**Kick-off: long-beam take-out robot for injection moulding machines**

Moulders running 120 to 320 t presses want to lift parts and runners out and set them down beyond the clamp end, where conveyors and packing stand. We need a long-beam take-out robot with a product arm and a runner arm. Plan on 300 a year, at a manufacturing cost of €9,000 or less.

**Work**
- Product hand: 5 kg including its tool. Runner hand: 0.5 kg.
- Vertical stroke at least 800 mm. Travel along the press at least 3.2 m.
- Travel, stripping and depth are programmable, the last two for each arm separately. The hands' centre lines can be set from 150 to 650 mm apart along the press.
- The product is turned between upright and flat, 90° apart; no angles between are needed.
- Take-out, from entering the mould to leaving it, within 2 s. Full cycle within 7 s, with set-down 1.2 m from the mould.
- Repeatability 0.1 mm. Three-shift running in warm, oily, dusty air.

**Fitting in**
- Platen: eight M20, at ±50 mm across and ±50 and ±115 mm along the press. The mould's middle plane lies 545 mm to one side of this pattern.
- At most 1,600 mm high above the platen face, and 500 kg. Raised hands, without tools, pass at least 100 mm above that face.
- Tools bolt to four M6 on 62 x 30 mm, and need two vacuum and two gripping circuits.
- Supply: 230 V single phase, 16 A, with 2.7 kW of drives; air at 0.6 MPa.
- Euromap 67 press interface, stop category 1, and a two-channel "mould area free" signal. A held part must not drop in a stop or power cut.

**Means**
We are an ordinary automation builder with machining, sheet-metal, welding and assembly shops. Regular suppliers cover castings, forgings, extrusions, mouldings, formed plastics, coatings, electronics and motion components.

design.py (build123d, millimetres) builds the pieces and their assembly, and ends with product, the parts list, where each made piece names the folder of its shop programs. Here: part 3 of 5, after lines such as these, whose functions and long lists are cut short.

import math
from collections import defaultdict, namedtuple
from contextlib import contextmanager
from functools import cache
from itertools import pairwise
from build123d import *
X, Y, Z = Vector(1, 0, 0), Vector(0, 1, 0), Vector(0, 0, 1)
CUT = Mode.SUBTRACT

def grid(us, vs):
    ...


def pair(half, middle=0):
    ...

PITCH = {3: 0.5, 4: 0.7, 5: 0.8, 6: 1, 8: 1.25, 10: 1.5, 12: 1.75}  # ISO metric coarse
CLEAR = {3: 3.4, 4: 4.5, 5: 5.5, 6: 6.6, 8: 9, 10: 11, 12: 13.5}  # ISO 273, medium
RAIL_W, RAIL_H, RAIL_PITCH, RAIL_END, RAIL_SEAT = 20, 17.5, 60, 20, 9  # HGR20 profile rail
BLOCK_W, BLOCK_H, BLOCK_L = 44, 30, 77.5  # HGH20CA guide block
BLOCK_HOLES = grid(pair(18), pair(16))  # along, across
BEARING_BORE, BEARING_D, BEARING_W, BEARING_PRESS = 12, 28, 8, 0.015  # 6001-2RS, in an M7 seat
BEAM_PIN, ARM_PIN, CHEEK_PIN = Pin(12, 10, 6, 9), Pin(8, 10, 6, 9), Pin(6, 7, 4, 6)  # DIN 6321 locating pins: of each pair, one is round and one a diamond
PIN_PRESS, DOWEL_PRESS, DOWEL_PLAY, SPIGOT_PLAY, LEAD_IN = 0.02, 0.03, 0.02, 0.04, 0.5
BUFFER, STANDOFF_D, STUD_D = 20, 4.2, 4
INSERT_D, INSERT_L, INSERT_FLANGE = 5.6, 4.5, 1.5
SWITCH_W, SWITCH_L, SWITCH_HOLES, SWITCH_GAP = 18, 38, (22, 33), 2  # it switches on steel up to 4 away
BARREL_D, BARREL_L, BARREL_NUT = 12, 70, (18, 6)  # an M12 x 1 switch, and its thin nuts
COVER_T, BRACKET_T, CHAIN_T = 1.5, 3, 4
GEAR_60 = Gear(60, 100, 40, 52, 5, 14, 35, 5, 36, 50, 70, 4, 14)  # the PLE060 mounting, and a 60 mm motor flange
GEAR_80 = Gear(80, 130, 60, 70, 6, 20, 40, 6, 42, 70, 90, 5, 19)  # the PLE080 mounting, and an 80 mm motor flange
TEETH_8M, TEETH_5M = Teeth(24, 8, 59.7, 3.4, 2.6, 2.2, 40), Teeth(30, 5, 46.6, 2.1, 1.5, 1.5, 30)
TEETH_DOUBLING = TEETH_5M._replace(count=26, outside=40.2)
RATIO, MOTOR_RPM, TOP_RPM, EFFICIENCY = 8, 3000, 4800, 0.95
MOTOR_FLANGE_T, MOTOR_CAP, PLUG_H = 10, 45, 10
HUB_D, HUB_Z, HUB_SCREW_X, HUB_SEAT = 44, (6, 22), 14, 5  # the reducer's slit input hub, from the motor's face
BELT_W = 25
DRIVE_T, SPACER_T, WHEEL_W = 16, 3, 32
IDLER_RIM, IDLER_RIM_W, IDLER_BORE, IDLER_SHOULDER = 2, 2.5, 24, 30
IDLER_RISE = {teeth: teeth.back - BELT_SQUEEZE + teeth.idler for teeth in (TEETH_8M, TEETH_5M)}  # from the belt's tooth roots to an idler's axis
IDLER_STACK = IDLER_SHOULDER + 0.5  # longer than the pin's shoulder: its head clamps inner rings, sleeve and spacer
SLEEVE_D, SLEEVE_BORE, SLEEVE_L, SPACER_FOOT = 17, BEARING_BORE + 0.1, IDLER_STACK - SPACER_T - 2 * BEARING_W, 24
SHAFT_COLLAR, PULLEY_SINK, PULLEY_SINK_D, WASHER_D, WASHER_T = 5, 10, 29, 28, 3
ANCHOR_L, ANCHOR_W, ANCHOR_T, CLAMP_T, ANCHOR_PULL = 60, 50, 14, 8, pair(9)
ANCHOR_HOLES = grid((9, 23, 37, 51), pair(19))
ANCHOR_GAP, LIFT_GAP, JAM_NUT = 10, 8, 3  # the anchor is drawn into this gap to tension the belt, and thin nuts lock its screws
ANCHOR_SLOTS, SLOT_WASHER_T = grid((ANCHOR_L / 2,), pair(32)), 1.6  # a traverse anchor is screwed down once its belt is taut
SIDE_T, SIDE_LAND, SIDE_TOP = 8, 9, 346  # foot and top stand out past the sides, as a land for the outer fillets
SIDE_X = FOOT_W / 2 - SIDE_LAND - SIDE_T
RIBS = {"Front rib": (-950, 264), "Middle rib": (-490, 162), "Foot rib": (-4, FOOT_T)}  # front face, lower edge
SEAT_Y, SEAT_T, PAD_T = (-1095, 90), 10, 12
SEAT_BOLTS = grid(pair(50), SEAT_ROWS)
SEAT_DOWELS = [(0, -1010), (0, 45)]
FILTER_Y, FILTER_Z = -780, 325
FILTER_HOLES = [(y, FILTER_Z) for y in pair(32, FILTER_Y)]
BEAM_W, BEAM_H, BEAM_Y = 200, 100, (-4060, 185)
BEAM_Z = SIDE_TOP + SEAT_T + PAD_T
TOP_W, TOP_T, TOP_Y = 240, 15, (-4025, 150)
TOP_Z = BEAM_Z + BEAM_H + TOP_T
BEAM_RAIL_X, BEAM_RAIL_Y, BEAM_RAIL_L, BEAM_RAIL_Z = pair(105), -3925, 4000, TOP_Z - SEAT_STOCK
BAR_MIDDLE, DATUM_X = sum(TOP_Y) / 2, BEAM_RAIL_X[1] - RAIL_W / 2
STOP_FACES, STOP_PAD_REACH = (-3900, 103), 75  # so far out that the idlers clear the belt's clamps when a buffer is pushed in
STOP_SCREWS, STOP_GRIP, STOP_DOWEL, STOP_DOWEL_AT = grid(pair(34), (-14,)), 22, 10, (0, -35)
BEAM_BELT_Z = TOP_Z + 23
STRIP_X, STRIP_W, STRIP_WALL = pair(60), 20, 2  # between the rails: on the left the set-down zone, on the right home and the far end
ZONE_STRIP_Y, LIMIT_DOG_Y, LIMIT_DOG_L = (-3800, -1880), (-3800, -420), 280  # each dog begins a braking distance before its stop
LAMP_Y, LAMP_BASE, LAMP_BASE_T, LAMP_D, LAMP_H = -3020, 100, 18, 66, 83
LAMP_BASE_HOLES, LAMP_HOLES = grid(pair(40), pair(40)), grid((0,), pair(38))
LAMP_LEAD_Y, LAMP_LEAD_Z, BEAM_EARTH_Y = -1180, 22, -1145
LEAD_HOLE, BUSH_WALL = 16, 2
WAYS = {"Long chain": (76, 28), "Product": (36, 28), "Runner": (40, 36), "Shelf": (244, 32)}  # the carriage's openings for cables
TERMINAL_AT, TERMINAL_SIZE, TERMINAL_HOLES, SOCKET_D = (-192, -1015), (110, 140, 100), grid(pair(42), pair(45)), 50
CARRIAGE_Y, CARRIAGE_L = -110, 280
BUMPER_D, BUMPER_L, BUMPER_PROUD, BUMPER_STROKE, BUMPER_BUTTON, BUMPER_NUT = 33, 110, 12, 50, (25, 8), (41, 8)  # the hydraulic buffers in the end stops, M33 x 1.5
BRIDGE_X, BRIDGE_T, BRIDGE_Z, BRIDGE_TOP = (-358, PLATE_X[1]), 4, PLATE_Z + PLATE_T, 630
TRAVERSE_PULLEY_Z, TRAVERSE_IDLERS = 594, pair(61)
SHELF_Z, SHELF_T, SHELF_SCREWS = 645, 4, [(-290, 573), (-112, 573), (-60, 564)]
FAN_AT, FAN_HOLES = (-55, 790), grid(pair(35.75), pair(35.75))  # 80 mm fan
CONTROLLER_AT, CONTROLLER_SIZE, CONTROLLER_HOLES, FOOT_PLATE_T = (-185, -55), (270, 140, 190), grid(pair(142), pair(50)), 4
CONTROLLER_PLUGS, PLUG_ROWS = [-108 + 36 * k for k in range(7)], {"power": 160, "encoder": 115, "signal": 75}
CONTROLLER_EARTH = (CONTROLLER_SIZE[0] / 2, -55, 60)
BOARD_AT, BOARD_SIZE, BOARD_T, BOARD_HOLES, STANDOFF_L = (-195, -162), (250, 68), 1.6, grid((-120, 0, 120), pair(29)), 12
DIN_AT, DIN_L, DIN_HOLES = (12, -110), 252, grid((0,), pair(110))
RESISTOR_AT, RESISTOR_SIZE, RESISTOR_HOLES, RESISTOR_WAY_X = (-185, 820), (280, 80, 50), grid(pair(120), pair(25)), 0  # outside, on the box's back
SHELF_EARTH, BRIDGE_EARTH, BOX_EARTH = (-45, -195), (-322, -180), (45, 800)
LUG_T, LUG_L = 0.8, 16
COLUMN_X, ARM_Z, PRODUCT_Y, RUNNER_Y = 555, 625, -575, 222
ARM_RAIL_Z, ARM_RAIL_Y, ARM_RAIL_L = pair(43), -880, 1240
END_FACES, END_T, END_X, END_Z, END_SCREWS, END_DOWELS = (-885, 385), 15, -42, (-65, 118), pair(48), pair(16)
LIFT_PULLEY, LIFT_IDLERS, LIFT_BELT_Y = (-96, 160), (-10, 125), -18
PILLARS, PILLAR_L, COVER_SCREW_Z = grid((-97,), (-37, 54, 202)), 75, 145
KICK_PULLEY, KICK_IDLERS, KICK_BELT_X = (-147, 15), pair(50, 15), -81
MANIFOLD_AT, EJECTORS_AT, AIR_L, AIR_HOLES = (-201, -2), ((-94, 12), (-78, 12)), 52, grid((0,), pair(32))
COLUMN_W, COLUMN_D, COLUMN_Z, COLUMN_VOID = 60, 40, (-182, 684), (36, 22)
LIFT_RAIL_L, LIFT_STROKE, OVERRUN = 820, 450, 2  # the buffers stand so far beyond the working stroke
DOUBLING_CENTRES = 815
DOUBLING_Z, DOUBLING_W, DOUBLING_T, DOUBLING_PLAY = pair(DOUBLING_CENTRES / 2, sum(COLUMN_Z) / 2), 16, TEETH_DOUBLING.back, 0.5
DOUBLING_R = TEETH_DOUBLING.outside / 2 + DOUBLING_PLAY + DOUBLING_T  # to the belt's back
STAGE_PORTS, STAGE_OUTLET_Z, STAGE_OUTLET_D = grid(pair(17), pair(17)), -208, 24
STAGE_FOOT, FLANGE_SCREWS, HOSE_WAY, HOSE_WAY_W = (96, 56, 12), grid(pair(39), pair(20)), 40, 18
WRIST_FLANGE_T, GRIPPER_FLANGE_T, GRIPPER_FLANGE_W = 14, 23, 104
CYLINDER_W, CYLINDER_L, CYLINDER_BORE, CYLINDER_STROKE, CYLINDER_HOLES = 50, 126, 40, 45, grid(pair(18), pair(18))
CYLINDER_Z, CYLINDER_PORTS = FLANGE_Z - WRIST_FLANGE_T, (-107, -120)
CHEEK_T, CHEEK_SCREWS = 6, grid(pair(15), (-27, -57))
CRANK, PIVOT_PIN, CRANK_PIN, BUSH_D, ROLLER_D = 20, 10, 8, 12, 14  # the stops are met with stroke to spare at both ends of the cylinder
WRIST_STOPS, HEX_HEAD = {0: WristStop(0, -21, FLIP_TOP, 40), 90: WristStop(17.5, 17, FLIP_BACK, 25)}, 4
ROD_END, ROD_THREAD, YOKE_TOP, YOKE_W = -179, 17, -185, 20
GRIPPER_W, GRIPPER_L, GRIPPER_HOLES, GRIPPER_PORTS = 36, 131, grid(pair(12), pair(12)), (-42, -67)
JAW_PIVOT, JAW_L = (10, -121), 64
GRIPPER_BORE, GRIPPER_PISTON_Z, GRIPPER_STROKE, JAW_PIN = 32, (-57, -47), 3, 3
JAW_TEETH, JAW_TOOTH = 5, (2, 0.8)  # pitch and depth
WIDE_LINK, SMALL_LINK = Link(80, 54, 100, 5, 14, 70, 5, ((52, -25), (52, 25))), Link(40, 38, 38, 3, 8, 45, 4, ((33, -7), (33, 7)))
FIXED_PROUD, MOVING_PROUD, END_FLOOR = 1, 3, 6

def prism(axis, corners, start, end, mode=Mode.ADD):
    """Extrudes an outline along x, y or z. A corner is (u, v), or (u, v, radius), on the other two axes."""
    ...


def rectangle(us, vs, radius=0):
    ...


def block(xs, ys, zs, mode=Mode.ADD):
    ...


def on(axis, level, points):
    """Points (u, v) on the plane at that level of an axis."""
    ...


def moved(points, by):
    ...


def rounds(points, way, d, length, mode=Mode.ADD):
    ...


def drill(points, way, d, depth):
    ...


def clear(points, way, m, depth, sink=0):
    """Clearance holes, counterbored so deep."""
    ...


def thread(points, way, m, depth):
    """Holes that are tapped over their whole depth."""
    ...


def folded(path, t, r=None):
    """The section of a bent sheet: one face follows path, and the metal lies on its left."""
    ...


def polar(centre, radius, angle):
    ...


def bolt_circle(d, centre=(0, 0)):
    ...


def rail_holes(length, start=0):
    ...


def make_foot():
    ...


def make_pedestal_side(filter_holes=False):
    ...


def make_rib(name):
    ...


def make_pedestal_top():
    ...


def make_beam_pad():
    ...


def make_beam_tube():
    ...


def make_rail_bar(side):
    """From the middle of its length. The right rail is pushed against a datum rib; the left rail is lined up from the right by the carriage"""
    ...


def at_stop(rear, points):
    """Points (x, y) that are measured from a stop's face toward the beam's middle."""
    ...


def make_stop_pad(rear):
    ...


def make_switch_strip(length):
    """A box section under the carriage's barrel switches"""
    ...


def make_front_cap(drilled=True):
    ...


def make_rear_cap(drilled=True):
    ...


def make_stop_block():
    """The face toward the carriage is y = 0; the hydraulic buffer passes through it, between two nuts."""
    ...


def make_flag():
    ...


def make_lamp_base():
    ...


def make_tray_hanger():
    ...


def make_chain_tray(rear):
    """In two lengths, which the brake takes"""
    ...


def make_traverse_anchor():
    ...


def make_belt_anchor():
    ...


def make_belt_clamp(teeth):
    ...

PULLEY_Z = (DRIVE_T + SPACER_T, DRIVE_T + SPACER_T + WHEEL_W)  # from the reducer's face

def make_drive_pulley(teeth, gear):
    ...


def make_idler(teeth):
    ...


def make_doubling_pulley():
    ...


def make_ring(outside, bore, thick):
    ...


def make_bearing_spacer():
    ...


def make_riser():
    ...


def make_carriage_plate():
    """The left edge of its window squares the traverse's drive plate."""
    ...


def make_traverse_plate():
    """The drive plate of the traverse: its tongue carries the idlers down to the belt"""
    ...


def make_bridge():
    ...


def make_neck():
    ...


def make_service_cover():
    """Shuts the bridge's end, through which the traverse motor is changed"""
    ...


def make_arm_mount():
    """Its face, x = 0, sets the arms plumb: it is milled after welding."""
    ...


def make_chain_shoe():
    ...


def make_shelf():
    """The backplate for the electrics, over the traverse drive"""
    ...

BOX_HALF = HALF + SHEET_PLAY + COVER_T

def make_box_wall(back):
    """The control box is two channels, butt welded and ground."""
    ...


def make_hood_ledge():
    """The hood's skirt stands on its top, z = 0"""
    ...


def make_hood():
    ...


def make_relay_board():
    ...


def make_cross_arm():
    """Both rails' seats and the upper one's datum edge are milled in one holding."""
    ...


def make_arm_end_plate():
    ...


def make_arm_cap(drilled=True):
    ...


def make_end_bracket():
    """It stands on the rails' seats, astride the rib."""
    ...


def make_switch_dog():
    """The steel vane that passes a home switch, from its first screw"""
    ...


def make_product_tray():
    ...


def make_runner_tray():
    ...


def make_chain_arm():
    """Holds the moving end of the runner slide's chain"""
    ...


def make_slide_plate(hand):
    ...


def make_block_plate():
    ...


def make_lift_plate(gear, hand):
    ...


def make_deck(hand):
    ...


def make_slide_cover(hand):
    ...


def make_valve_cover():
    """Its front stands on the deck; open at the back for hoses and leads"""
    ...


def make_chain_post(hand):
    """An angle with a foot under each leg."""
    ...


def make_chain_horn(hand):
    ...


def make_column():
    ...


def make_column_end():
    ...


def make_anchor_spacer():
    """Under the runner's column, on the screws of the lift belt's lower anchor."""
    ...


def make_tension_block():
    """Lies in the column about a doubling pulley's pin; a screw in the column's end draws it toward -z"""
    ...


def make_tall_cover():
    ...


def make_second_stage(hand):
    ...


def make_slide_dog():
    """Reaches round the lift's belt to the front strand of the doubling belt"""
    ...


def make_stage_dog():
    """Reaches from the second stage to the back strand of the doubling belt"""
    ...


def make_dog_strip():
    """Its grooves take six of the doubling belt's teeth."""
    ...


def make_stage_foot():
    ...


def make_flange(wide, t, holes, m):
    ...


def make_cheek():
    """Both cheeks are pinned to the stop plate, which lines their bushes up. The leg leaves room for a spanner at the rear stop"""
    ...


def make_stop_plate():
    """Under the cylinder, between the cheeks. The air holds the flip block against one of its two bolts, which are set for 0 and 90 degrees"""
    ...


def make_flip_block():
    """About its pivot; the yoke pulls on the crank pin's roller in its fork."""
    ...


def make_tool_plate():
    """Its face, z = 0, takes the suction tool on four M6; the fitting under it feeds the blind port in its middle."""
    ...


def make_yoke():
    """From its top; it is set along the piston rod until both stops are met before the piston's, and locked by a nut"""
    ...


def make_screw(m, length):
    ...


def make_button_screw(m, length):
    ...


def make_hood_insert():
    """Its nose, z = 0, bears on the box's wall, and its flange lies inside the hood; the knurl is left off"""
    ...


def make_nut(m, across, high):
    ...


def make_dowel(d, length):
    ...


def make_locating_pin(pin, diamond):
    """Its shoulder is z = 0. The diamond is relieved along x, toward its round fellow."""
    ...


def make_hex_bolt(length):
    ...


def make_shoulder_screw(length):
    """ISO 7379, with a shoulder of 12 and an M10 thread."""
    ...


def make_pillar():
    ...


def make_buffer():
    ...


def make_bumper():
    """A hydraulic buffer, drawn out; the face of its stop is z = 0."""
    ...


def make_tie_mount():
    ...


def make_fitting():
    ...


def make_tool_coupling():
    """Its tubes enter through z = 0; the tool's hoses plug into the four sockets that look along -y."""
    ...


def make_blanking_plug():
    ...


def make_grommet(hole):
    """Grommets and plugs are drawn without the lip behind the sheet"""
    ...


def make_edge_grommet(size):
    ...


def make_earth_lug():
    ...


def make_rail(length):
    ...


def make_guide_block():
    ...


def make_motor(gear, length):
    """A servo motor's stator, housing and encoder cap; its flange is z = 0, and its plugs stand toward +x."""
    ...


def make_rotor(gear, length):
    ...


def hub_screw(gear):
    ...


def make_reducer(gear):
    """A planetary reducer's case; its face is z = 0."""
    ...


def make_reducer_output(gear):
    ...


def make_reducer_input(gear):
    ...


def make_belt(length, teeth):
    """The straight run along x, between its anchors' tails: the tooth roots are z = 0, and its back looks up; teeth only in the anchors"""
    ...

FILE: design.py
@cache
def make_bight(idlers, pulley, teeth):
    """The stretch that the idlers lift over the pulley; one belt is drawn as its standing run and this travelling bight"""
    centres, back = [(x, IDLER_RISE[teeth]) for x in idlers], teeth.back

    def outline(inset, floor):
        r, big = teeth.idler + inset, teeth.outside / 2 + back - inset
        leave = [math.atan2(pulley[1] - c[1], pulley[0] - c[0]) + way * math.acos((r + big) / math.dist(pulley, c)) for c, way in zip(centres, (-1, 1))]
        rise = math.acos((centres[0][1] - floor) / r)
        begin = (rise - math.pi / 2, 1.5 * math.pi - rise)
        with BuildSketch(Plane.XZ) as sketch:
            with BuildLine():
                for c, a, b in zip(centres, begin, leave):
                    ThreePointArc(polar(c, r, a), polar(c, r, (a + b) / 2), polar(c, r, b))
                    Line(polar(c, r, b), polar(pulley, -big, b))
                ThreePointArc(polar(pulley, -big, leave[0]), polar(pulley, big, sum(leave) / 2), polar(pulley, -big, leave[1]))
                ends = [polar(c, r, a) for c, a in zip(centres, begin)]
                Polyline(ends[0], *([] if inset else [(x, back) for x, _ in ends]), ends[1])
            make_face()
        return sketch.sketch

    with BuildPart() as part:
        extrude(outline(0, back + 0.5), BELT_W / 2, both=True)
        extrude(outline(back, back + 1), BELT_W / 2, both=True, mode=CUT)
    return part.part


@cache
def make_doubling_belt():
    """Its teeth, which lie in the pulleys and in both dog strips, are left off"""
    with BuildPart() as part:
        with BuildSketch(Plane.XZ):
            SlotCenterToCenter(DOUBLING_CENTRES, 2 * DOUBLING_R)
            SlotCenterToCenter(DOUBLING_CENTRES, 2 * (DOUBLING_R - DOUBLING_T), mode=CUT)
        extrude(amount=DOUBLING_W / 2, both=True)
    return part.part


def link_plates(link, pin_x, to_x, outer):
    """A chain link's two side plates, round about a pin at pin_x: the outer ones have holes, the inner ones pins."""
    face = link.wide / 2 - (0 if outer else link.wall + 0.3)
    for side in (1, -1):
        at = [(pin_x, side * face, 0)]
        rounds(at, Y * -side, link.high, link.wall)
        block((pin_x, to_x), (side * face, side * (face - link.wall)), pair(link.high / 2))
        if outer:
            drill(at, Y * -side, link.pin + 0.4, link.wall)
        else:
            rounds(at, Y * side, link.pin, link.wall)


@cache
def make_link(link):
    """From its eye at the origin to its pin along x; the chain bends toward +z."""
    r = link.high / 2
    bar = math.sqrt(r * r - (r - link.wall) ** 2) + 1
    with BuildPart() as part:
        link_plates(link, 0, link.pitch - r - 0.5, True)
        link_plates(link, link.pitch, r + 0.5, False)
        for side in (1, -1):
            block((bar, link.pitch - bar), pair(link.wide / 2), (side * r, side * (r - link.wall)))
    return part.part


@cache
def make_chain_end(link, moving, floor=-1):
    """The moving end reaches along +x, and the fixed end along -x; the comb to which the leads are tied is left off"""
    way, under = (1, link.high / 2 + MOVING_PROUD) if moving else (-1, link.high / 2 + FIXED_PROUD)
    with BuildPart() as part:
        link_plates(link, 0, way * link.end, moving)
        block((way * (link.high / 2 + 4), way * link.end), pair(link.wide / 2), (floor * under, floor * (under - END_FLOOR)))
        clear(on("z", floor * under, [(way * x, y) for x, y in link.holes]), Z * -floor, link.screw, END_FLOOR)
    return part.part


@cache
def make_switch():
    """An inductive switch that looks along +x, and lies on z = 0."""
    with BuildPart() as part:
        prism("x", rectangle(pair(SWITCH_W / 2), (0, SWITCH_W), 2), -SWITCH_L, 0)
        clear(on("z", 0, [(-s, 0) for s in SWITCH_HOLES]), Z, 3, SWITCH_W)
    return part.part


@cache
def make_barrel_switch():
    """It looks down from z = 0."""
    with BuildPart() as part:
        rounds([(0, 0, 0)], Z, BARREL_D, BARREL_L)
    return part.part


@cache
def make_lamp():
    with BuildPart() as part:
        rounds([(0, 0, 0)], -Z, LAMP_D, LAMP_H - LAMP_D / 2)
        with Locations((0, 0, LAMP_D / 2 - LAMP_H)):
            Sphere(LAMP_D / 2)
        prism("z", rectangle(pair(LAMP_D / 2 + 1), pair(45), 32), -12, 0)
        clear(on("z", 0, LAMP_HOLES), -Z, 4, 12)
    return part.part


@cache
def make_terminal_box():
    w, d, h = TERMINAL_SIZE
    with BuildPart() as part:
        prism("z", rectangle(pair(w / 2), pair(d / 2), 6), 0, h)
        prism("z", rectangle(pair(w / 2 + 1), pair(d / 2 + 1), 7), h - 18, h)
        rounds([(0, 0, 0)], -Z, SOCKET_D, 16)
        rounds([(0, 0, 0)], -Z, SOCKET_D - 14, 27)
        prism("y", rectangle((-45, 15), (44, 76), 4), d / 2, d / 2 + 14)  # the press's socket
        rounds([(35, d / 2, 60)], Y, 24, 14)  # the pendant's socket
        thread(on("z", 0, TERMINAL_HOLES), Z, 5, 12)
    return part.part


@cache
def make_terminal_entry():
    w, d, _ = TERMINAL_SIZE
    with BuildPart() as part:
        prism("y", rectangle(pair(w / 2 - 4), (4, 30), 4), -d / 2 - 8, -d / 2)
    return part.part


@cache
def make_filter():
    """On a wall at x = 0, about the middle of its screws."""
    with BuildPart() as part:
        block((-4, 0), pair(40), pair(10))
        prism("z", rectangle((-48, -4), pair(22), 5), -22, 14)
        rounds([(-26, 0, -22)], -Z, 38, 52)
        rounds([(-26, 0, -74)], -Z, 12, 16)
        clear(on("x", 0, moved(FILTER_HOLES, (-FILTER_Y, -FILTER_Z))), -X, 5, 4)
    return part.part


@cache
def make_footed_unit(size, holes, foot_t):
    """A boxed unit on a foot that is screwed down."""
    w, d, h = size
    reach = [max(max(abs(p[k]) for p in holes) + 6, size[k] / 2) for k in (0, 1)]
    with BuildPart() as part:
        block(pair(reach[0]), pair(reach[1]), (0, foot_t))
        prism("z", rectangle(pair(w / 2), pair(d / 2), 2), 0, h)
        clear(on("z", 0, holes), Z, 4, foot_t)
    return part.part


@cache
def make_controller():
    _, d, h = CONTROLLER_SIZE
    with BuildPart() as part:
        add(make_footed_unit(CONTROLLER_SIZE, tuple(CONTROLLER_HOLES), FOOT_PLATE_T))
        with Locations(*on("y", -d / 2, grid(CONTROLLER_PLUGS, PLUG_ROWS.values()))):
            Box(14, 2 * PLUG_H, 26)
        with Locations((0, d / 2, h)), GridLocations(16, 0, 15, 1):
            Box(10, 60, 2 * h - 40, mode=CUT)
        rounds([CONTROLLER_EARTH], X, 9, 5)
    return part.part


@cache
def make_resistor():
    """In its slotted guard, on a wall at z = 0."""
    length, wide, high = RESISTOR_SIZE
    with BuildPart() as part:
        prism("x", [(-wide / 2, 0), (wide / 2, 0), (wide / 2, high, 4), (-wide / 2, high, 4)], *pair(length / 2))
        with Locations((0, 0, high)), GridLocations(16, 0, 14, 1):
            Box(6, wide, high, mode=CUT)
        block(pair(length / 2 - 10), pair(wide / 2 - 10), (0, high - 10))
        thread(on("z", 0, RESISTOR_HOLES), Z, 4, 10)
    return part.part


@cache
def make_din_rail():
    """EN 60715, 35 x 7.5."""
    with BuildPart() as part:
        prism("y", folded([(-17.5, 6.5), (-13.5, 6.5), (-13.5, 0), (13.5, 0), (13.5, 6.5), (17.5, 6.5)], 1, 0.5), *pair(DIN_L / 2))
        clear(on("z", 0, DIN_HOLES), Z, 4, 1)
    return part.part


@cache
def make_din_unit(wide, high):
    with BuildPart() as part:
        prism("y", [(-40, 3), (40, 3), (40, high - 22), (22, high - 22), (22, high), (-22, high), (-22, high - 22), (-40, high - 22)], *pair(wide / 2))
        prism("y", [(-17.6, 3), (-16.9, 6.4), (-17.5, 6.4), (-17.5, 7.5), (17.5, 7.5), (17.5, 6.4), (16.9, 6.4), (17.6, 3)], *pair(wide), CUT)
        for side in (1, -1):  # frees the catches
            block((side * 18.8, side * 20.3), pair(wide), (0, 24), CUT)
            block((side * 16, side * 17.5), pair(wide), (7.5, 24), CUT)
    return part.part


@cache
def make_fan():
    with BuildPart() as part:
        prism("z", rectangle(pair(40), pair(40), 4), 0, 25)
        drill([(0, 0, 0)], Z, 76, 25)
        rounds([(0, 0, 0)], Z, 34, 24)
        block(pair(39), pair(2), (0, 3))
        block(pair(2), pair(39), (0, 3))
        thread(on("z", 0, FAN_HOLES), Z, 4, 25)
    return part.part


BORE_Z, PISTON_T, ROD_D = 8 - CYLINDER_L, 12, 16
PISTON_Z = BORE_Z + CYLINDER_STROKE / 2 - CRANK


@cache
def make_cylinder():
    """Hangs from z = 0; its two flow controls stand on its back."""
    half = CYLINDER_W / 2
    with BuildPart() as part:
        prism("z", rectangle(pair(half), pair(half), 3), -CYLINDER_L, 0)
        drill([(0, 0, BORE_Z)], Z, CYLINDER_BORE, PISTON_T + CYLINDER_STROKE)
        drill([(0, 0, -CYLINDER_L)], Z, ROD_D + 0.1, 12)
        thread(on("z", 0, CYLINDER_HOLES), -Z, 5, 14)
        for side in (1, -1):
            drill(on("x", side * half, CHEEK_SCREWS), X * -side, 5, 12)
        for z in CYLINDER_PORTS:
            rounds([(10, half, z)], Y, 10, 13)
            rounds([(10, half + 7, z)], X, 11, 18)
    return part.part


@cache
def make_piston_rod():
    with BuildPart() as part:
        rounds([(0, 0, PISTON_Z)], Z, CYLINDER_BORE - 0.1, PISTON_T)
        rounds([(0, 0, PISTON_Z)], -Z, ROD_D, PISTON_Z - ROD_END)
        rounds([(0, 0, ROD_END)], -Z, 10, ROD_THREAD)
    return part.part


@cache
def make_gripper():
    half, (px, pz) = GRIPPER_W / 2, JAW_PIVOT
    with BuildPart() as part:
        prism("z", rectangle(pair(half), pair(half), 4), -86, 0)
        rounds([(0, 0, 0)], -Z, 30, GRIPPER_L - 20)
        prism("y", [(-half, pz + 20), (half, pz + 20), (29, pz + 8, 3), (half, -GRIPPER_L, 3), (-half, -GRIPPER_L, 3), (-29, pz + 8, 3)], *pair(13))
        block(pair(30), pair(6.05), (-GRIPPER_L, pz + 9), CUT)
        rounds(on("y", -10, grid(pair(px), (pz,))), Y, 5, 20)
        rounds(on("x", half, grid((0,), GRIPPER_PORTS)), X, 10, 6)
        thread(on("z", 0, GRIPPER_HOLES), -Z, 4, 12)
        drill([(0, 0, GRIPPER_PISTON_Z[1])], -Z, GRIPPER_BORE, GRIPPER_PISTON_Z[1] - GRIPPER_PISTON_Z[0] + GRIPPER_STROKE)
        drill([(0, 0, GRIPPER_PISTON_Z[0])], -Z, 6.05, GRIPPER_L)
    return part.part


@cache
def make_gripper_piston():
    """Its cross pin works both jaws"""
    low, high = GRIPPER_PISTON_Z
    with BuildPart() as part:
        rounds([(0, 0, low)], Z, GRIPPER_BORE - 0.1, high - low)
        rounds([(0, 0, low)], -Z, 6, low - JAW_PIVOT[1] - 12)
        block(pair(2), pair(2), (JAW_PIVOT[1] - 3, low))
        rounds([(0, -6, JAW_PIVOT[1])], Y, JAW_PIN, 12)
    return part.part


@cache
def make_jaw():
    """About its pivot; it grips toward -x, with a serrated tip."""
    pitch, deep = JAW_TOOTH
    tip = [(-9.8 + deep * (k % 2), k * pitch / 2 - JAW_L) for k in range(2 * JAW_TEETH - 1)]
    with BuildPart() as part:
        prism("y", [(-6, 6, 5), (7, 6, 6), (7, -10), (0, -30, 8), (6, -50, 6), (3, -JAW_L, 3), *tip, (-3, -48), (-9, -30), (-6, -10)], *pair(6))
        block((-JAW_PIVOT[0] - 2, 0), (2.1, 6), pair(3.5))
        block((-JAW_PIVOT[0] - 2, 2 - JAW_PIVOT[0]), (2.1, 6), pair(JAW_PIN / 2 + 0.03), CUT)
        drill([(0, -6, 0)], Y, 5.1, 12)
    return part.part


# ================================================================ list of pieces
WHITE, SILVER, BLACK, CHAMPAGNE = "#f1efec paint", "aluminium", "#242426 paint", "#e6d7c8 paint"
STEEL, SHEET, ALU, PROFILE = "mild steel S235", "steel DC01", "aluminium 6061-T6", "aluminium 6063-T6"
PIECES, SHAPES = {}, {}


def made(name, material, finish, make, *sizes):
    PIECES[name] = {"folder": name.lower().replace(" ", "_"), "material": material, "finish": finish}
    SHAPES[name] = lambda: make(*sizes)


def bought(name, what, make, *sizes, **words):
    PIECES[name] = {"bought": what, **words}
    SHAPES[name] = lambda: make(*sizes)

def threads(points, way, m, length, male=False):
    return [{"male": male, "d": m, "pitch": PITCH[m], "from": tuple(Vector(p)), "to": tuple(Vector(p) + way * length)} for p in points]


made("Foot", STEEL, WHITE, make_foot)
made("Right side", STEEL, WHITE, make_pedestal_side)
made("Left side", STEEL, WHITE, make_pedestal_side, True)
for rib in RIBS:
    made(rib, STEEL, WHITE, make_rib, rib)
made("Pedestal top", STEEL, WHITE, make_pedestal_top)
made("Beam pad", STEEL, WHITE, make_beam_pad)
made("Beam tube", STEEL, WHITE, make_beam_tube)
made("Left rail bar", STEEL, WHITE, make_rail_bar, -1)
made("Right rail bar", STEEL, WHITE, make_rail_bar, 1)
made("Front pad", STEEL, WHITE, make_stop_pad, 0)
made("Rear pad", STEEL, WHITE, make_stop_pad, 1)
made("Zone strip", STEEL, WHITE, make_switch_strip, ZONE_STRIP_Y[1] - ZONE_STRIP_Y[0])
made("Limit dog", STEEL, WHITE, make_switch_strip, LIMIT_DOG_L)
made("Front cap", "ABS", "#f1efec plastic", make_front_cap)
made("Rear cap", "ABS", "#f1efec plastic", make_rear_cap)
made("Stop block", ALU, CHAMPAGNE, make_stop_block)
made("Flag", STEEL, WHITE, make_flag)
made("Lamp base", ALU, SILVER, make_lamp_base)
made("Tray hanger", STEEL, WHITE, make_tray_hanger)
made("Front tray", SHEET, WHITE, make_chain_tray, 0)
made("Rear tray", SHEET, WHITE, make_chain_tray, 1)
made("Traverse anchor", ALU, SILVER, make_traverse_anchor)
made("Traverse clamp", ALU, SILVER, make_belt_clamp, TEETH_8M)
made("Belt anchor", ALU, SILVER, make_belt_anchor)
made("Belt clamp", ALU, SILVER, make_belt_clamp, TEETH_5M)
made("Traverse idler", ALU, SILVER, make_idler, TEETH_8M)
made("Idler", ALU, SILVER, make_idler, TEETH_5M)
made("Bearing spacer", "free-cutting steel 11SMnPb30", "zinc steel", make_bearing_spacer)
made("Bearing sleeve", "free-cutting steel 11SMnPb30", "zinc steel", make_ring, SLEEVE_D, SLEEVE_BORE, SLEEVE_L)
made("Pulley washer", "free-cutting steel 11SMnPb30", "zinc steel", make_ring, WASHER_D, CLEAR[6], WASHER_T)
made("Riser", ALU, SILVER, make_riser)
made("Carriage plate", ALU, SILVER, make_carriage_plate)
made("Traverse plate", ALU, SILVER, make_traverse_plate)
made("Bridge", STEEL, WHITE, make_bridge)
made("Neck", STEEL, WHITE, make_neck)
made("Service cover", STEEL, WHITE, make_service_cover)
made("Arm mount", STEEL, WHITE, make_arm_mount)
made("Chain shoe", STEEL, WHITE, make_chain_shoe)
made("Shelf", STEEL, "zinc steel", make_shelf)
made("Box front", SHEET, WHITE, make_box_wall, False)
made("Box back", SHEET, WHITE, make_box_wall, True)
made("Hood ledge", STEEL, WHITE, make_hood_ledge)
made("Hood", "ABS V0", "#f1efec plastic", make_hood)
made("Relay board", "FR4", "green plastic", make_relay_board)
made("Cross arm", PROFILE, WHITE, make_cross_arm)
made("Arm end plate", STEEL, WHITE, make_arm_end_plate)
made("Arm cap", "ABS", "#f1efec plastic", make_arm_cap)
made("End bracket", ALU, SILVER, make_end_bracket)
made("Switch dog", STEEL, "zinc steel", make_switch_dog)
made("Product tray", STEEL, WHITE, make_product_tray)
made("Runner tray", STEEL, WHITE, make_runner_tray)
made("Chain arm", STEEL, WHITE, make_chain_arm)
made("Block plate", ALU, SILVER, make_block_plate)
for side, hand, gear in (("Product", 1, GEAR_80), ("Runner", -1, GEAR_60)):
    made(f"{side} slide plate", ALU, SILVER, make_slide_plate, hand)
    made(f"{side} lift plate", ALU, SILVER, make_lift_plate, gear, hand)
    made(f"{side} deck", ALU, SILVER, make_deck, hand)
    made(f"{side} slide cover", SHEET, WHITE, make_slide_cover, hand)
    made(f"{side} chain post", STEEL, WHITE, make_chain_post, hand)
    made(f"{side} chain horn", "structural steel S355", WHITE, make_chain_horn, hand)
    made(f"{side} second stage", PROFILE, SILVER, make_second_stage, hand)
made("Valve cover", SHEET, WHITE, make_valve_cover)
made("Column", PROFILE, WHITE, make_column)
made("Column end", ALU, BLACK, make_column_end)
made("Tension block", ALU, SILVER, make_tension_block)
made("Anchor spacer", ALU, SILVER, make_anchor_spacer)
made("Tall cover", SHEET, WHITE, make_tall_cover)
made("Slide dog", ALU, SILVER, make_slide_dog)
made("Stage dog", ALU, SILVER, make_stage_dog)
made("Dog strip", ALU, SILVER, make_dog_strip)
made("Stage foot", ALU, SILVER, make_stage_foot)
made("Wrist flange", ALU, CHAMPAGNE, make_flange, STAGE_FOOT[0], WRIST_FLANGE_T, tuple(CYLINDER_HOLES), 5)
made("Gripper flange", ALU, CHAMPAGNE, make_flange, GRIPPER_FLANGE_W, GRIPPER_FLANGE_T, tuple(GRIPPER_HOLES), 4)
made("Cheek", ALU, CHAMPAGNE, make_cheek)
made("Stop plate", ALU, CHAMPAGNE, make_stop_plate)
made("Flip block", ALU, BLACK, make_flip_block)
made("Tool plate", ALU, BLACK, make_tool_plate)
made("Yoke", "steel C45", "zinc steel", make_yoke)

ORIGIN = [(0, 0, 0)]
HARD = {"material": "bearing steel 100Cr6", "finish": "#c9bfa9 steel"}
RUBBER = {"material": "TPU", "finish": "#3a3a3c rubber"}
NYLON = {"material": "PA6-GF30", "finish": "#343436 plastic"}
for name, length in (("Traverse rail", BEAM_RAIL_L), ("Kick rail", ARM_RAIL_L), ("Lift rail", LIFT_RAIL_L)):
    bought(name, f"profile rail HGR20 x {length}", make_rail, length, **HARD)
bought("Guide block", "recirculating ball guide block HGH20CA", make_guide_block, material="bearing steel 100Cr6", finish="blackened steel", grams=300, threads=threads(on("z", BLOCK_H, BLOCK_HOLES), -Z, 5, 8))
Motor = namedtuple("Motor", "gear length watts brake grams overload")  # overload: the drive's torque limit, which keeps within the reducer's rating
MOTORS = {"Traverse": Motor(GEAR_80, 156, 750, True, 3000, 2.5), "Kick": Motor(GEAR_60, 123, 400, False, 1300, 2),
          "Product lift": Motor(GEAR_80, 156, 750, True, 3000, 2), "Runner lift": Motor(GEAR_60, 160, 400, True, 1700, 2)}
for name, motor in MOTORS.items():
    what = f"AC servo motor 220 V {motor.watts} W, {MOTOR_RPM} rpm rated and 5000 at most, {motor.gear.size} flange, 17-bit absolute encoder" + (", 24 V spring brake" if motor.brake else "")
    bought(f"{name} motor", what, make_motor, motor.gear, motor.length, material="aluminium A380", finish="#2e2927 paint", grams=0.75 * motor.grams)
    bought(f"{name} rotor", what, make_rotor, motor.gear, motor.length, material="steel C45", finish="steel", grams=0.25 * motor.grams)
for gear, grams in ((GEAR_60, 700), (GEAR_80, 1650)):
    what = f"planetary reducer, size {gear.size}, {RATIO}:1, with taper roller bearings for a belt pulley"
    taps = threads(on("z", 0, bolt_circle(gear.circle)), -Z, gear.screw, 12) + threads(on("z", -gear.length, bolt_circle(gear.motor_circle)), Z, gear.motor_screw, 12)
    bought(f"Reducer {gear.size}", what, make_reducer, gear, material="steel C45", finish="steel", grams=grams, threads=taps)
    bought(f"Reducer {gear.size} output", what, make_reducer_output, gear, material="alloy steel 42CrMo4", finish="steel", threads=threads([(0, 0, gear.reach)], -Z, gear.screw, 19))
    bought(f"Reducer {gear.size} input", what, make_reducer_input, gear, material="alloy steel 42CrMo4", finish="steel", threads=threads([hub_screw(gear) - Y * (HUB_SEAT + 1)], -Y, 4, 12))
BEAM_BELT_Y, KICK_BELT_Y = ((front_face + ANCHOR_GAP, back_face - ANCHOR_GAP) for front_face, back_face in (STOP_FACES, END_FACES))
LIFT_BELT_Z = (COLUMN_Z[0], COLUMN_Z[1] - LIFT_GAP)
for name, teeth, length, idlers, pulley in (
        ("Traverse", TEETH_8M, BEAM_BELT_Y[1] - BEAM_BELT_Y[0], TRAVERSE_IDLERS, (0, TRAVERSE_PULLEY_Z - BEAM_BELT_Z)),
        ("Kick", TEETH_5M, KICK_BELT_Y[1] - KICK_BELT_Y[0], KICK_IDLERS, (KICK_PULLEY[1], KICK_BELT_X - KICK_PULLEY[0])),
        ("Lift", TEETH_5M, LIFT_BELT_Z[1] - LIFT_BELT_Z[0], LIFT_IDLERS, (LIFT_PULLEY[1], LIFT_BELT_Y - LIFT_PULLEY[0]))):
    what = f"open timing belt HTD {teeth.pitch}M-{BELT_W}, polyurethane on high-flex steel cord for back idlers of {2 * teeth.idler}, for the {name.lower()}"
    bought(f"{name} belt", what, make_belt, length, teeth, **RUBBER)
    bought(f"{name} belt bight", what, make_bight, idlers, pulley, teeth, **RUBBER)
bought("Doubling belt", f"endless timing belt {2 * DOUBLING_CENTRES + TEETH_DOUBLING.count * TEETH_DOUBLING.pitch}-5M-{DOUBLING_W}", make_doubling_belt, **RUBBER)
for name, teeth, gear in (("Traverse", TEETH_8M, GEAR_80), ("Lift", TEETH_5M, GEAR_80), ("Small", TEETH_5M, GEAR_60)):
    bought(f"{name} pulley", f"timing pulley HTD {teeth.count}-{teeth.pitch}M, bore {gear.shaft} H7 with keyway", make_drive_pulley, teeth, gear, material=ALU, finish=SILVER)
bought("Doubling pulley", f"toothed idler HTD {TEETH_DOUBLING.count}-5M, with two seats of {BEARING_D} M7", make_doubling_pulley, material=ALU, finish=SILVER)
bought("Bearing inner", "BEARING 6001", make_ring, 17.1, BEARING_BORE, BEARING_W)
bought("Bearing outer", "BEARING 6001", make_ring, BEARING_D, 17.2, BEARING_W)
for name, length in (("Idler pin", IDLER_SHOULDER), ("Doubling pin", IDLER_SHOULDER + COLUMN_W)):
    bought(name, f"shoulder screw ISO 7379 12 x {length}", make_shoulder_screw, length, material="alloy steel 42CrMo4", finish="blackened steel", threads=threads([(0, 0, -length)], -Z, 10, 16, True))
for name, standard, m, across, high in (("Lock nut", "ISO7040", 10, 16, 11.4), ("Lock nut", "ISO7040", 5, 8, 6.2), ("Jam nut", "ISO4035", 10, 16, 5), ("Jam nut", "ISO4035", 6, 10, JAM_NUT), ("Nut", "ISO4032", 4, 7, 3.2)):
    bought(f"{name} M{m}", f"{standard} M{m}", make_nut, m, across, high)
WIDE_WASHER_T = 2.5
bought("Wide washer", "large washer ISO 7093 for M10", make_ring, 30, 10.5, WIDE_WASHER_T, material="mild steel S235", finish="zinc steel")
bought("Slot washer", "ISO7089 M6", make_ring, 12, 6.4, SLOT_WASHER_T)
for name, d, length in (("Stop dowel", STOP_DOWEL, 24), ("Pivot pin", PIVOT_PIN, 20), ("Crank pin", CRANK_PIN, 45)):
    bought(name, f"ISO2338 {d}x{length}", make_dowel, d, length)
for name, pin in (("Beam", BEAM_PIN), ("Arm", ARM_PIN), ("Cheek", CHEEK_PIN)):
    for kind, form in (("dowel", "B"), ("diamond pin", "C")):
        bought(f"{name} {kind}", f"locating pin DIN 6321 {form} {pin.head} x {pin.high}, hardened and ground, shank n6", make_locating_pin, pin, form == "C", material="tool steel O1", finish="steel")
for angle, stop in WRIST_STOPS.items():
    bought(f"Stop bolt {angle}", f"ISO4017 M6x{stop.length}", make_hex_bolt, stop.length)
bought("Pivot bush", "polymer plain bush 10 x 12 x 6, E10 once pressed into H7", make_ring, BUSH_D + DOWEL_PRESS, PIVOT_PIN + 0.08, CHEEK_T, material="acetal (POM)", finish="dark grey plastic")
bought("Crank roller", f"graphited bronze bush {CRANK_PIN} x {ROLLER_D} x {YOKE_W}", make_ring, ROLLER_D, CRANK_PIN + 0.04, YOKE_W, material="phosphor bronze", finish="bronze")
bought("Pillar", f"hexagon spacer M5 x {PILLAR_L}, male-female", make_pillar, material="free-cutting steel 11SMnPb30", finish="zinc steel", threads=threads(ORIGIN, -Z, 5, 8, True) + threads([(0, 0, PILLAR_L)], -Z, 5, 12))
for name, colour in (("Buffer", "#a89a2c"), ("Lift buffer", "#e8e4da")):
    bought(name, "polyurethane buffer 20 x 20 on an M6 stud", make_buffer, material="TPU", finish=f"{colour} rubber", threads=threads(ORIGIN, -Z, 6, 10, True))
bought("Traverse buffer", f"hydraulic emergency buffer M{BUMPER_D} x 1.5, stroke {BUMPER_STROKE}, 600 J, for 160 kg at 2 m/s", make_bumper, material="steel C45", finish="blackened steel", grams=550,
       threads=[{"male": True, "d": BUMPER_D, "pitch": 1.5, "from": (0, 0, BUMPER_PROUD), "to": (0, 0, BUMPER_PROUD - BUMPER_L)}])
bought("Buffer nut", f"thin lock nut M{BUMPER_D} x 1.5", make_nut, BUMPER_D, *BUMPER_NUT, material="mild steel S235", finish="zinc steel",
       threads=[{"male": False, "d": BUMPER_D, "pitch": 1.5, "from": (0, 0, 0), "to": (0, 0, BUMPER_NUT[1])}])
bought("Tie mount", "cable tie mount with an M4 thread", make_tie_mount, material="PA6", finish="black plastic", threads=threads(ORIGIN, Z, 4, 6))
bought("Tool fitting", "push-in fitting M6 for 6 mm tube", make_fitting, material="brass C360", finish="nickel", threads=threads(ORIGIN, -Z, 6, 6, True))
bought("Tool coupling", "elbow block with four push-in sockets for 4 mm tube", make_tool_coupling, material="aluminium 6061-T6", finish="aluminium", grams=45)
bought("Earth screw", "ISO4762 M4x6", make_screw, 4, 6)
bought("Earth stud", "STUD M4x8", make_dowel, STUD_D, 8)
bought("Blanking plug", "blanking plug for a 14 hole", make_blanking_plug, material="rubber NBR", finish="black rubber")
for name, hole in (("Grommet", LEAD_HOLE), ("Stage grommet", STAGE_OUTLET_D)):
    bought(name, f"cable grommet for a {hole} hole", make_grommet, hole, material="rubber NBR", finish="black rubber")
for name, size in WAYS.items():
    bought(f"{name} grommet", f"cable grommet for an opening {size[0]} x {size[1]}", make_edge_grommet, size, material="rubber NBR", finish="black rubber")
bought("Earth lug", "crimp ring lug M4 for 2.5 mm2", make_earth_lug, material="copper", finish="tin")
bought("Lock washer", "serrated lock washer DIN 6798 A 4.3", make_ring, 8, 4.3, LUG_T, material="spring steel", finish="zinc steel")
bought("Standoff", f"STANDOFF M3x{STANDOFF_L}", make_ring, STANDOFF_D, 3, STANDOFF_L)
bought("Hood insert", "flanged press-in insert M4, knurled", make_hood_insert, material="brass C360", finish="brass", threads=threads(ORIGIN, -Z, 4, INSERT_L + INSERT_FLANGE))
for size, link, floor in (("Wide", WIDE_LINK, 1), ("Small", SMALL_LINK, -1)):
    what = f"cable chain {link.high} x {link.wide}, pitch {link.pitch}, with end brackets and strain relief"
    bought(f"{size} link", what, make_link, link, **NYLON)
    bought(f"{size} fixed end", what, make_chain_end, link, False, **NYLON)
    bought(f"{size} moving end", what, make_chain_end, link, True, floor, **NYLON)
bought("Switch", "inductive proximity switch 18 x 18, 24 V NPN", make_switch, material="PBT-GF30", finish="#2b2b2b plastic", grams=30)
bought("Barrel switch", f"inductive proximity switch M12 x {BARREL_L}, 24 V NPN, range 4 mm", make_barrel_switch, material="brass C360", finish="nickel", grams=30,
       threads=[{"male": True, "d": BARREL_D, "pitch": 1, "from": (0, 0, 0), "to": (0, 0, BARREL_L)}])
bought("Barrel nut", "ISO4035 M12x1", make_nut, BARREL_D, *BARREL_NUT)
bought("Lamp", "LED warning beacon 24 V 3 W", make_lamp, material="PC", finish="#a9b414 plastic", grams=180)
TERMINALS = "terminal box with sockets for mains 230 V 16 A, the press (Euromap 67) and the pendant"
bought("Terminal box", TERMINALS, make_terminal_box, material="aluminium A380", finish=WHITE, grams=1100, threads=threads(on("z", 0, TERMINAL_HOLES), Z, 5, 12))
bought("Terminal entry", TERMINALS, make_terminal_entry, material="rubber EPDM", finish="black rubber", grams=30)
bought("Air filter", "filter-regulator G1/4 with low-pressure switch, 10 bar", make_filter, material="aluminium A380", finish="dark grey paint", grams=350)
bought("Controller", "five-axis servo drive and controller 230 V 2700 W, with two-channel safe torque off and dynamic braking", make_controller, material="aluminium 6063-T6", finish="dark grey paint", grams=5500)
bought("Braking resistor", "braking resistor 50 ohm 400 W with thermal switch, in a slotted guard", make_resistor, material="aluminium 6063-T6", finish="aluminium", grams=1000,
       threads=threads(on("z", 0, RESISTOR_HOLES), Z, 4, 10))
bought("DIN rail", "DIN rail 35 x 7.5", make_din_rail, material="galvanised steel DX51D", finish="zinc steel")
DIN_UNITS = {  # what, width, height, grams, place on the rail
    "Earth terminal": ("earth terminal block, eight clamps for 4 mm2", 18, 50, 50, -115),
    "Breaker": ("circuit breaker, 2 poles, 230 V 16 A", 36, 76, 240, -86),
    "Mains filter": ("mains filter 250 V 20 A", 45, 84, 450, -43),
    "Contactor": ("safety contactor 230 V 25 A with mirror contact, coil 24 V", 45, 92, 370, 5),
    "Stop relay": ("safety relay 24 V 4 W, category 4: two channels with cross-short detection, monitored reset, two instant and two delayed force-guided contacts", 22.5, 100, 230, 42),
    "Area relay": ("safety relay 24 V 2 W, category 4: two monitored channels, automatic reset, three force-guided contacts", 22.5, 100, 190, 66),
    "Power supply": ("power supply 230 V to 24 V 5 A 120 W, short-circuit proof", 40, 115, 600, 103),
}
for name, (what, wide, high, grams, _) in DIN_UNITS.items():
    bought(name, what, make_din_unit, wide, high, material="PC V0", finish="light grey plastic", grams=grams)
bought("Fan", "fan 80 x 25, 24 V 2 W", make_fan, material="PBT-GF30 V0", finish="black plastic", grams=80, threads=threads(on("z", 0, FAN_HOLES), Z, 4, 25))
AIR = {"material": "aluminium 6061-T6", "finish": "light grey paint"}
bought("Valve manifold", "manifold with three 5/2 impulse valves, 24 V 1 W each", make_footed_unit, (28, AIR_L, 80), tuple(AIR_HOLES), FOOT_PLATE_T, grams=420, **AIR)
bought("Runner valve", "5/2 impulse valve on its base, 24 V 1 W", make_footed_unit, (22, AIR_L, 50), tuple(AIR_HOLES), FOOT_PLATE_T, grams=160, **AIR)
bought("Ejector", "vacuum ejector with impulse valve 24 V 1 W and vacuum switch", make_footed_unit, (16, AIR_L, 70), tuple(AIR_HOLES), FOOT_PLATE_T, grams=150, **AIR)
CYLINDER = f"air cylinder {CYLINDER_BORE} x {CYLINDER_STROKE} with end cushions, flow controls and two reed switches"
taps = threads(on("z", 0, CYLINDER_HOLES), -Z, 5, 14) + [t for side in (1, -1) for t in threads(on("x", side * CYLINDER_W / 2, CHEEK_SCREWS), X * -side, 5, 12)]
bought("Wrist cylinder", CYLINDER, make_cylinder, material="aluminium 6063-T6", finish=CHAMPAGNE, grams=520, threads=taps)
bought("Piston rod", CYLINDER, make_piston_rod, material="steel C45", finish="chrome", grams=160, threads=threads([(0, 0, ROD_END)], -Z, 10, ROD_THREAD, True))
GRIPPER = f"sprue gripper: air cylinder {GRIPPER_BORE} x {GRIPPER_STROKE} with two angular, serrated jaws and a reed switch"
bought("Gripper", GRIPPER, make_gripper, material="aluminium 6061-T6", finish=CHAMPAGNE, grams=320, threads=threads(on("z", 0, GRIPPER_HOLES), -Z, 4, 12))
bought("Gripper piston", GRIPPER, make_gripper_piston, material="stainless steel 303", finish="steel")
bought("Jaw", GRIPPER, make_jaw, material="steel C45", finish="zinc steel")


# ================================================================ assembly, in the order in which it goes together
PLACES, BODIES = defaultdict(list), defaultdict(list)
STEPS = [[]]
JOINS, JOINTS, LOOPS, COUPLES, DRIVES, STOPS = [], [], [], [], [], []


class Datum(namedtuple("Datum", "origin hand")):
    """A frame that pieces are measured from; with hand -1 it is mirrored along y."""

    def way(self, v):
        return Vector(v.X, self.hand * v.Y, v.Z)

    def point(self, *p):
        return self.origin + self.way(Vector(*p))

    def at(self, p=(0, 0, 0), z=Z, x=None):
        """Places a piece that is symmetric about its own xz plane, with its axes along z and x."""
        x = x or (Y if abs(z.X) > 0.9 else X)
        return Plane(self.point(p), self.way(x), self.way(z)).location

    def turned_over(self, name, about):
        """Places a piece that was drawn in this frame: in the mirrored one it is turned over across its plane of symmetry."""
        middle = SHAPES[name]().bounding_box().center()
        over = {"y": Pos(0, -2 * middle.Y, 0), "z": Pos(0, 0, 2 * middle.Z) * Rot(180, 0, 0)}[about]
        return Pos(self.origin) * over if self.hand < 0 else Pos(self.origin)


WORLD, CARRIAGE, CROSS = Datum(Vector(), 1), Datum(Vector(0, CARRIAGE_Y, 0), 1), Datum(Vector(COLUMN_X, 0, ARM_Z), 1)
PRODUCT, RUNNER = Datum(Vector(COLUMN_X, PRODUCT_Y, ARM_Z), 1), Datum(Vector(COLUMN_X, RUNNER_Y, ARM_Z), -1)


def copy(name, body, place):
    PLACES[name].append(place)
    BODIES[body].append(f"{name}-{len(PLACES[name])}")
    return BODIES[body][-1]


def step(copies, way=None, travel=60, **words):
    STEPS[-1].append({"put": copies, **({"from": tuple(way), "travel": travel} if way else {}), **words})


def put(name, body, place, way=None, travel=60, **words):
    """One step of the assembly: a copy, or a list of copies that don't touch."""
    copies = [copy(name, body, p) for p in (place if isinstance(place, list) else [place])]
    step(copies, way, travel, **words)
    return copies if isinstance(place, list) else copies[0]


@contextmanager
def bench(name, way=None, travel=100, **words):
    """What is built aside and then fitted as one."""
    STEPS.append([])
    yield
    steps = STEPS.pop()
    STEPS[-1].append({"group": name, "steps": steps})
    step(["@" + name], way, travel, **words)


def screws(m, length, body, datum, points, out, button=False, travel=None):
    """Screws whose heads bear at points and look along out. On what moves they go in with medium threadlocker, which is left off"""
    name = f"{'Button screw' if button else 'Screw'} M{m}x{length}"
    bought(name, f"{'ISO7380' if button else 'ISO4762'} M{m}x{length}", make_button_screw if button else make_screw, m, length)
    return put(name, body, [datum.at(p, out) for p in points], datum.way(out), travel or length + 12)


def weld(*pairs):
    JOINS.extend([a, b, "weld"] for a, b in pairs)


def joint(name, kind, parent, at, axis, **words):
    JOINTS.append({"name": name, "type": kind, "on": parent, "moves": words.pop("moves", name), "at": tuple(at), "axis": tuple(axis), **words})


def slot(slotted, pinned, at, axis, along):
    LOOPS.append({"between": [slotted, pinned], "type": "slot", "at": tuple(at), "axis": tuple(axis), "along": tuple(along)})


def buffers(body, datum, points, out, name="Buffer"):
    return put(name, body, [datum.at(p, out) for p in points], datum.way(out), 15)


def locating_pins(name, body, datum, points, out, owner):
    """A round pin and a diamond, pressed into owner down to their shoulders."""
    for kind, p in zip(("dowel", "diamond pin"), points):
        JOINS.append([put(f"{name} {kind}", body, datum.at(p, out, (points[1] - points[0]).normalized()), datum.way(out), 20), owner, "press"])


def jam_nuts(body, datum, points, inward, aside):
    """Against the face that an anchor's screws or a stop's bolt pass."""
    put("Jam nut M6", body, [datum.at(p, inward) for p in points], datum.way(aside), 30)


def earthing(body, at, out, along, fastener="Earth screw"):
    """A ring lug on a serrated washer, on bare metal; its wire leaves along along."""
    for k, name in enumerate(("Lock washer", "Earth lug", fastener)):
        put(name, body, WORLD.at(Vector(at) + out * (k * LUG_T), out, along), out, 20)


def switch(body, datum, face, looks, out):
    put("Switch", body, datum.at(face, out, looks), datum.way(out), 20)
    screws(3, 25, body, datum, [Vector(face) - looks * s + out * SWITCH_W for s in SWITCH_HOLES], out)


def rail(name, body, datum, start, along, up, length, screw):
    put(name, body, datum.at(start, up, along), datum.way(up), 30)
    screws(5, screw, body, datum, [Vector(start) + along * s + up * RAIL_SEAT for s in rail_holes(length)], up)


def wheel(name, body, parent, datum, at, out, pin):
    """An idler or a doubling pulley: two bearings, a spacer and a shoulder screw, standing on a face at at."""
    def place(w):
        return datum.at(at + out * w, out)

    with bench(body, datum.way(out), 45):
        roller = put(name, body, place(SPACER_T))
        for w, way, ring, ring_w in ((SPACER_T, -out, "Bearing sleeve", SPACER_T + BEARING_W), (IDLER_STACK - BEARING_W, out, "Bearing spacer", 0)):
            rings = [copy("Bearing inner", parent, place(w)), copy("Bearing outer", body, place(w))]
            step(rings, datum.way(way), 25)
            JOINS.append([rings[1], roller, "press"])
            put(ring, parent, place(ring_w), datum.way(-way), 30)
    put(pin, parent, place(IDLER_STACK), datum.way(out), 120)
    joint(body, "hinge", parent, datum.point(at), datum.way(out))
    return roller


def drive(axis, body, datum, motor_name, pulley_name, teeth, at, out, plugs, idlers):
    """Reducer, pulley, idlers and motor on a drive plate whose back lies at at. Gives the pulley and the idlers."""
    motor = MOTORS[motor_name]
    gear, across, way = motor.gear, out.cross(plugs), datum.way(out)

    def place(w):
        return datum.at(at + out * w, out, plugs)

    def circle(d, w):
        return [at + out * w + plugs * u + across * v for u, v in bolt_circle(d)]

    case, output, sun = (copy(f"Reducer {gear.size}{part}", owner, place(0)) for part, owner in (("", body), (" output", f"{axis} pulley"), (" input", f"{axis} rotor")))
    step([case, output, sun], -way, 60)
    screws(gear.screw, 20, body, datum, circle(gear.circle, DRIVE_T - gear.screw - 0.5), out)
    pulley = put(pulley_name, f"{axis} pulley", place(0), way, 50)
    floor = PULLEY_Z[1] - PULLEY_SINK
    put("Pulley washer", f"{axis} pulley", place(floor), way, 20)
    screws(gear.screw, 20, f"{axis} pulley", datum, [at + out * (floor + WASHER_T)], out)
    rollers = [wheel("Traverse idler" if teeth == TEETH_8M else "Idler", f"{axis} idler {k}", body, datum, p + out * DRIVE_T, out, "Idler pin") for k, p in enumerate(idlers, 1)]
    stator, rotor = copy(f"{motor_name} motor", body, place(-gear.length)), copy(f"{motor_name} rotor", f"{axis} rotor", place(-gear.length))
    step([stator, rotor], -way, 50)
    screws(gear.motor_screw, 20, body, datum, circle(gear.motor_circle, -gear.length - MOTOR_FLANGE_T), -out, travel=motor.length + 20)
    hub = hub_screw(gear)
    side = across * datum.hand
    screws(4, 16, f"{axis} rotor", datum, [at + plugs * hub.X + side * hub.Y + out * hub.Z], side, travel=gear.size / 2 + 14)
    JOINS.append([rotor, sun, "clamp"])
    joint(f"{axis} pulley", "hinge", body, datum.point(at), way)
    joint(f"{axis} rotor", "hinge", body, datum.point(at), way)
    COUPLES.append({"follows": f"{axis} rotor", "drive": f"{axis} pulley", "ratio": RATIO, "between": [sun, output], "unit": True})
    lead = teeth.count * teeth.pitch
    rated = motor.watts / (MOTOR_RPM / 60 / RATIO * lead / 1000) * EFFICIENCY
    DRIVES.append({"joint": axis, "by": [stator, rotor], "rated": round(rated), "peak": round(motor.overload * rated), "speed": TOP_RPM / 60 / RATIO * lead, "brake": motor.brake})
    return pulley, rollers


def belt_couples(axis, wheels, run, bight):
    """The idlers roll on the belt's back."""
    pulley, rollers = wheels
    COUPLES.extend({"follows": f"{axis} idler {k}", "drive": axis, "between": [roller, run], "friction": True} for k, roller in enumerate(rollers, 1))
    COUPLES.append({"follows": f"{axis} pulley", "drive": f"{axis} idler 1", "between": [rollers[0], pulley], "belt": bight, "crossed": True})


def belt_clamp(name, body, datum, at, along, up, aside=None):
    put(name, body, datum.at(at, up, along), datum.way(aside or up), 70)
    screws(4, 16, body, datum, [at + along * u + up.cross(along) * v + up * CLAMP_T for u, v in ANCHOR_HOLES], up, travel=20)


EARTHS = {  # where a lug lies, the face's normal, and the way of its wire
    "beam": ((-BEAM_W / 2, BEAM_EARTH_Y, BEAM_Z + LAMP_LEAD_Z), -X, Y),
    "bridge": ((*BRIDGE_EARTH, BRIDGE_Z + BRIDGE_T), Z, -Y),
    "shelf": ((*SHELF_EARTH, SHELF_Z), Z, Y),
    "box": ((BOX_EARTH[0], CARRIAGE_Y + BOX_HALF - COVER_T, BOX_EARTH[1]), -Y, -Z),
}

def pedestal():
    foot = put("Foot", "frame", Pos())
    top_z = SIDE_TOP + SEAT_T
    left = put("Left side", "frame", Pos(-SIDE_X - SIDE_T, 0, 0), Z)
    ribs = [put(name, "frame", Pos(0, y, 0), X, 200) for name, (y, _) in RIBS.items()]
    right = put("Right side", "frame", Pos(SIDE_X, 0, 0), X)
    top = put("Pedestal top", "frame", Pos(0, 0, SIDE_TOP), Z)
    weld(*grid((left, right), (foot, top, *ribs)))  # MAG fillets; at foot and top with legs of 7, unbroken on both faces of each side and round its ends
    locating_pins("Beam", "frame", WORLD, on("z", top_z, SEAT_DOWELS[::-1]), Z, top)
    with bench("beam", Z):  # stitched, side by side in turn; then stress-relieved, straightened to 2 mm, and milled on its pad and its rails' seats
        tube = put("Beam tube", "frame", Pos(0, 0, BEAM_Z))
        bars = [put(f"{side} rail bar", "frame", Pos(0, BAR_MIDDLE, TOP_Z), Z) for side in ("Left", "Right")]
        pads = [put(f"{end} pad", "frame", Pos(0, 0, TOP_Z), Z) for end in ("Front", "Rear")]
        strips = [put("Zone strip", "frame", Pos(STRIP_X[0], ZONE_STRIP_Y[0], TOP_Z), Z), *put("Limit dog", "frame", [Pos(STRIP_X[1], y, TOP_Z) for y in LIMIT_DOG_Y], Z)]
        weld(*grid((tube,), (*bars, *pads, *strips, put("Beam pad", "frame", Pos(0, 0, top_z), -Z))))
    for rear, pad in enumerate(pads):
        JOINS.append([put("Stop dowel", "frame", Pos(*at_stop(rear, [STOP_DOWEL_AT])[0], TOP_Z - TOP_T), Z, 30), pad, "press"])
    screws(12, 25, "frame", WORLD, on("z", SIDE_TOP, SEAT_BOLTS), -Z, travel=380)
    for at, out in (((0, LAMP_Y, BEAM_Z), -Z), ((-BEAM_W / 2, LAMP_LEAD_Y, BEAM_Z + LAMP_LEAD_Z), -X)):
        JOINS.append([put("Grommet", "frame", WORLD.at(at, out), out, 10), tube, "press"])
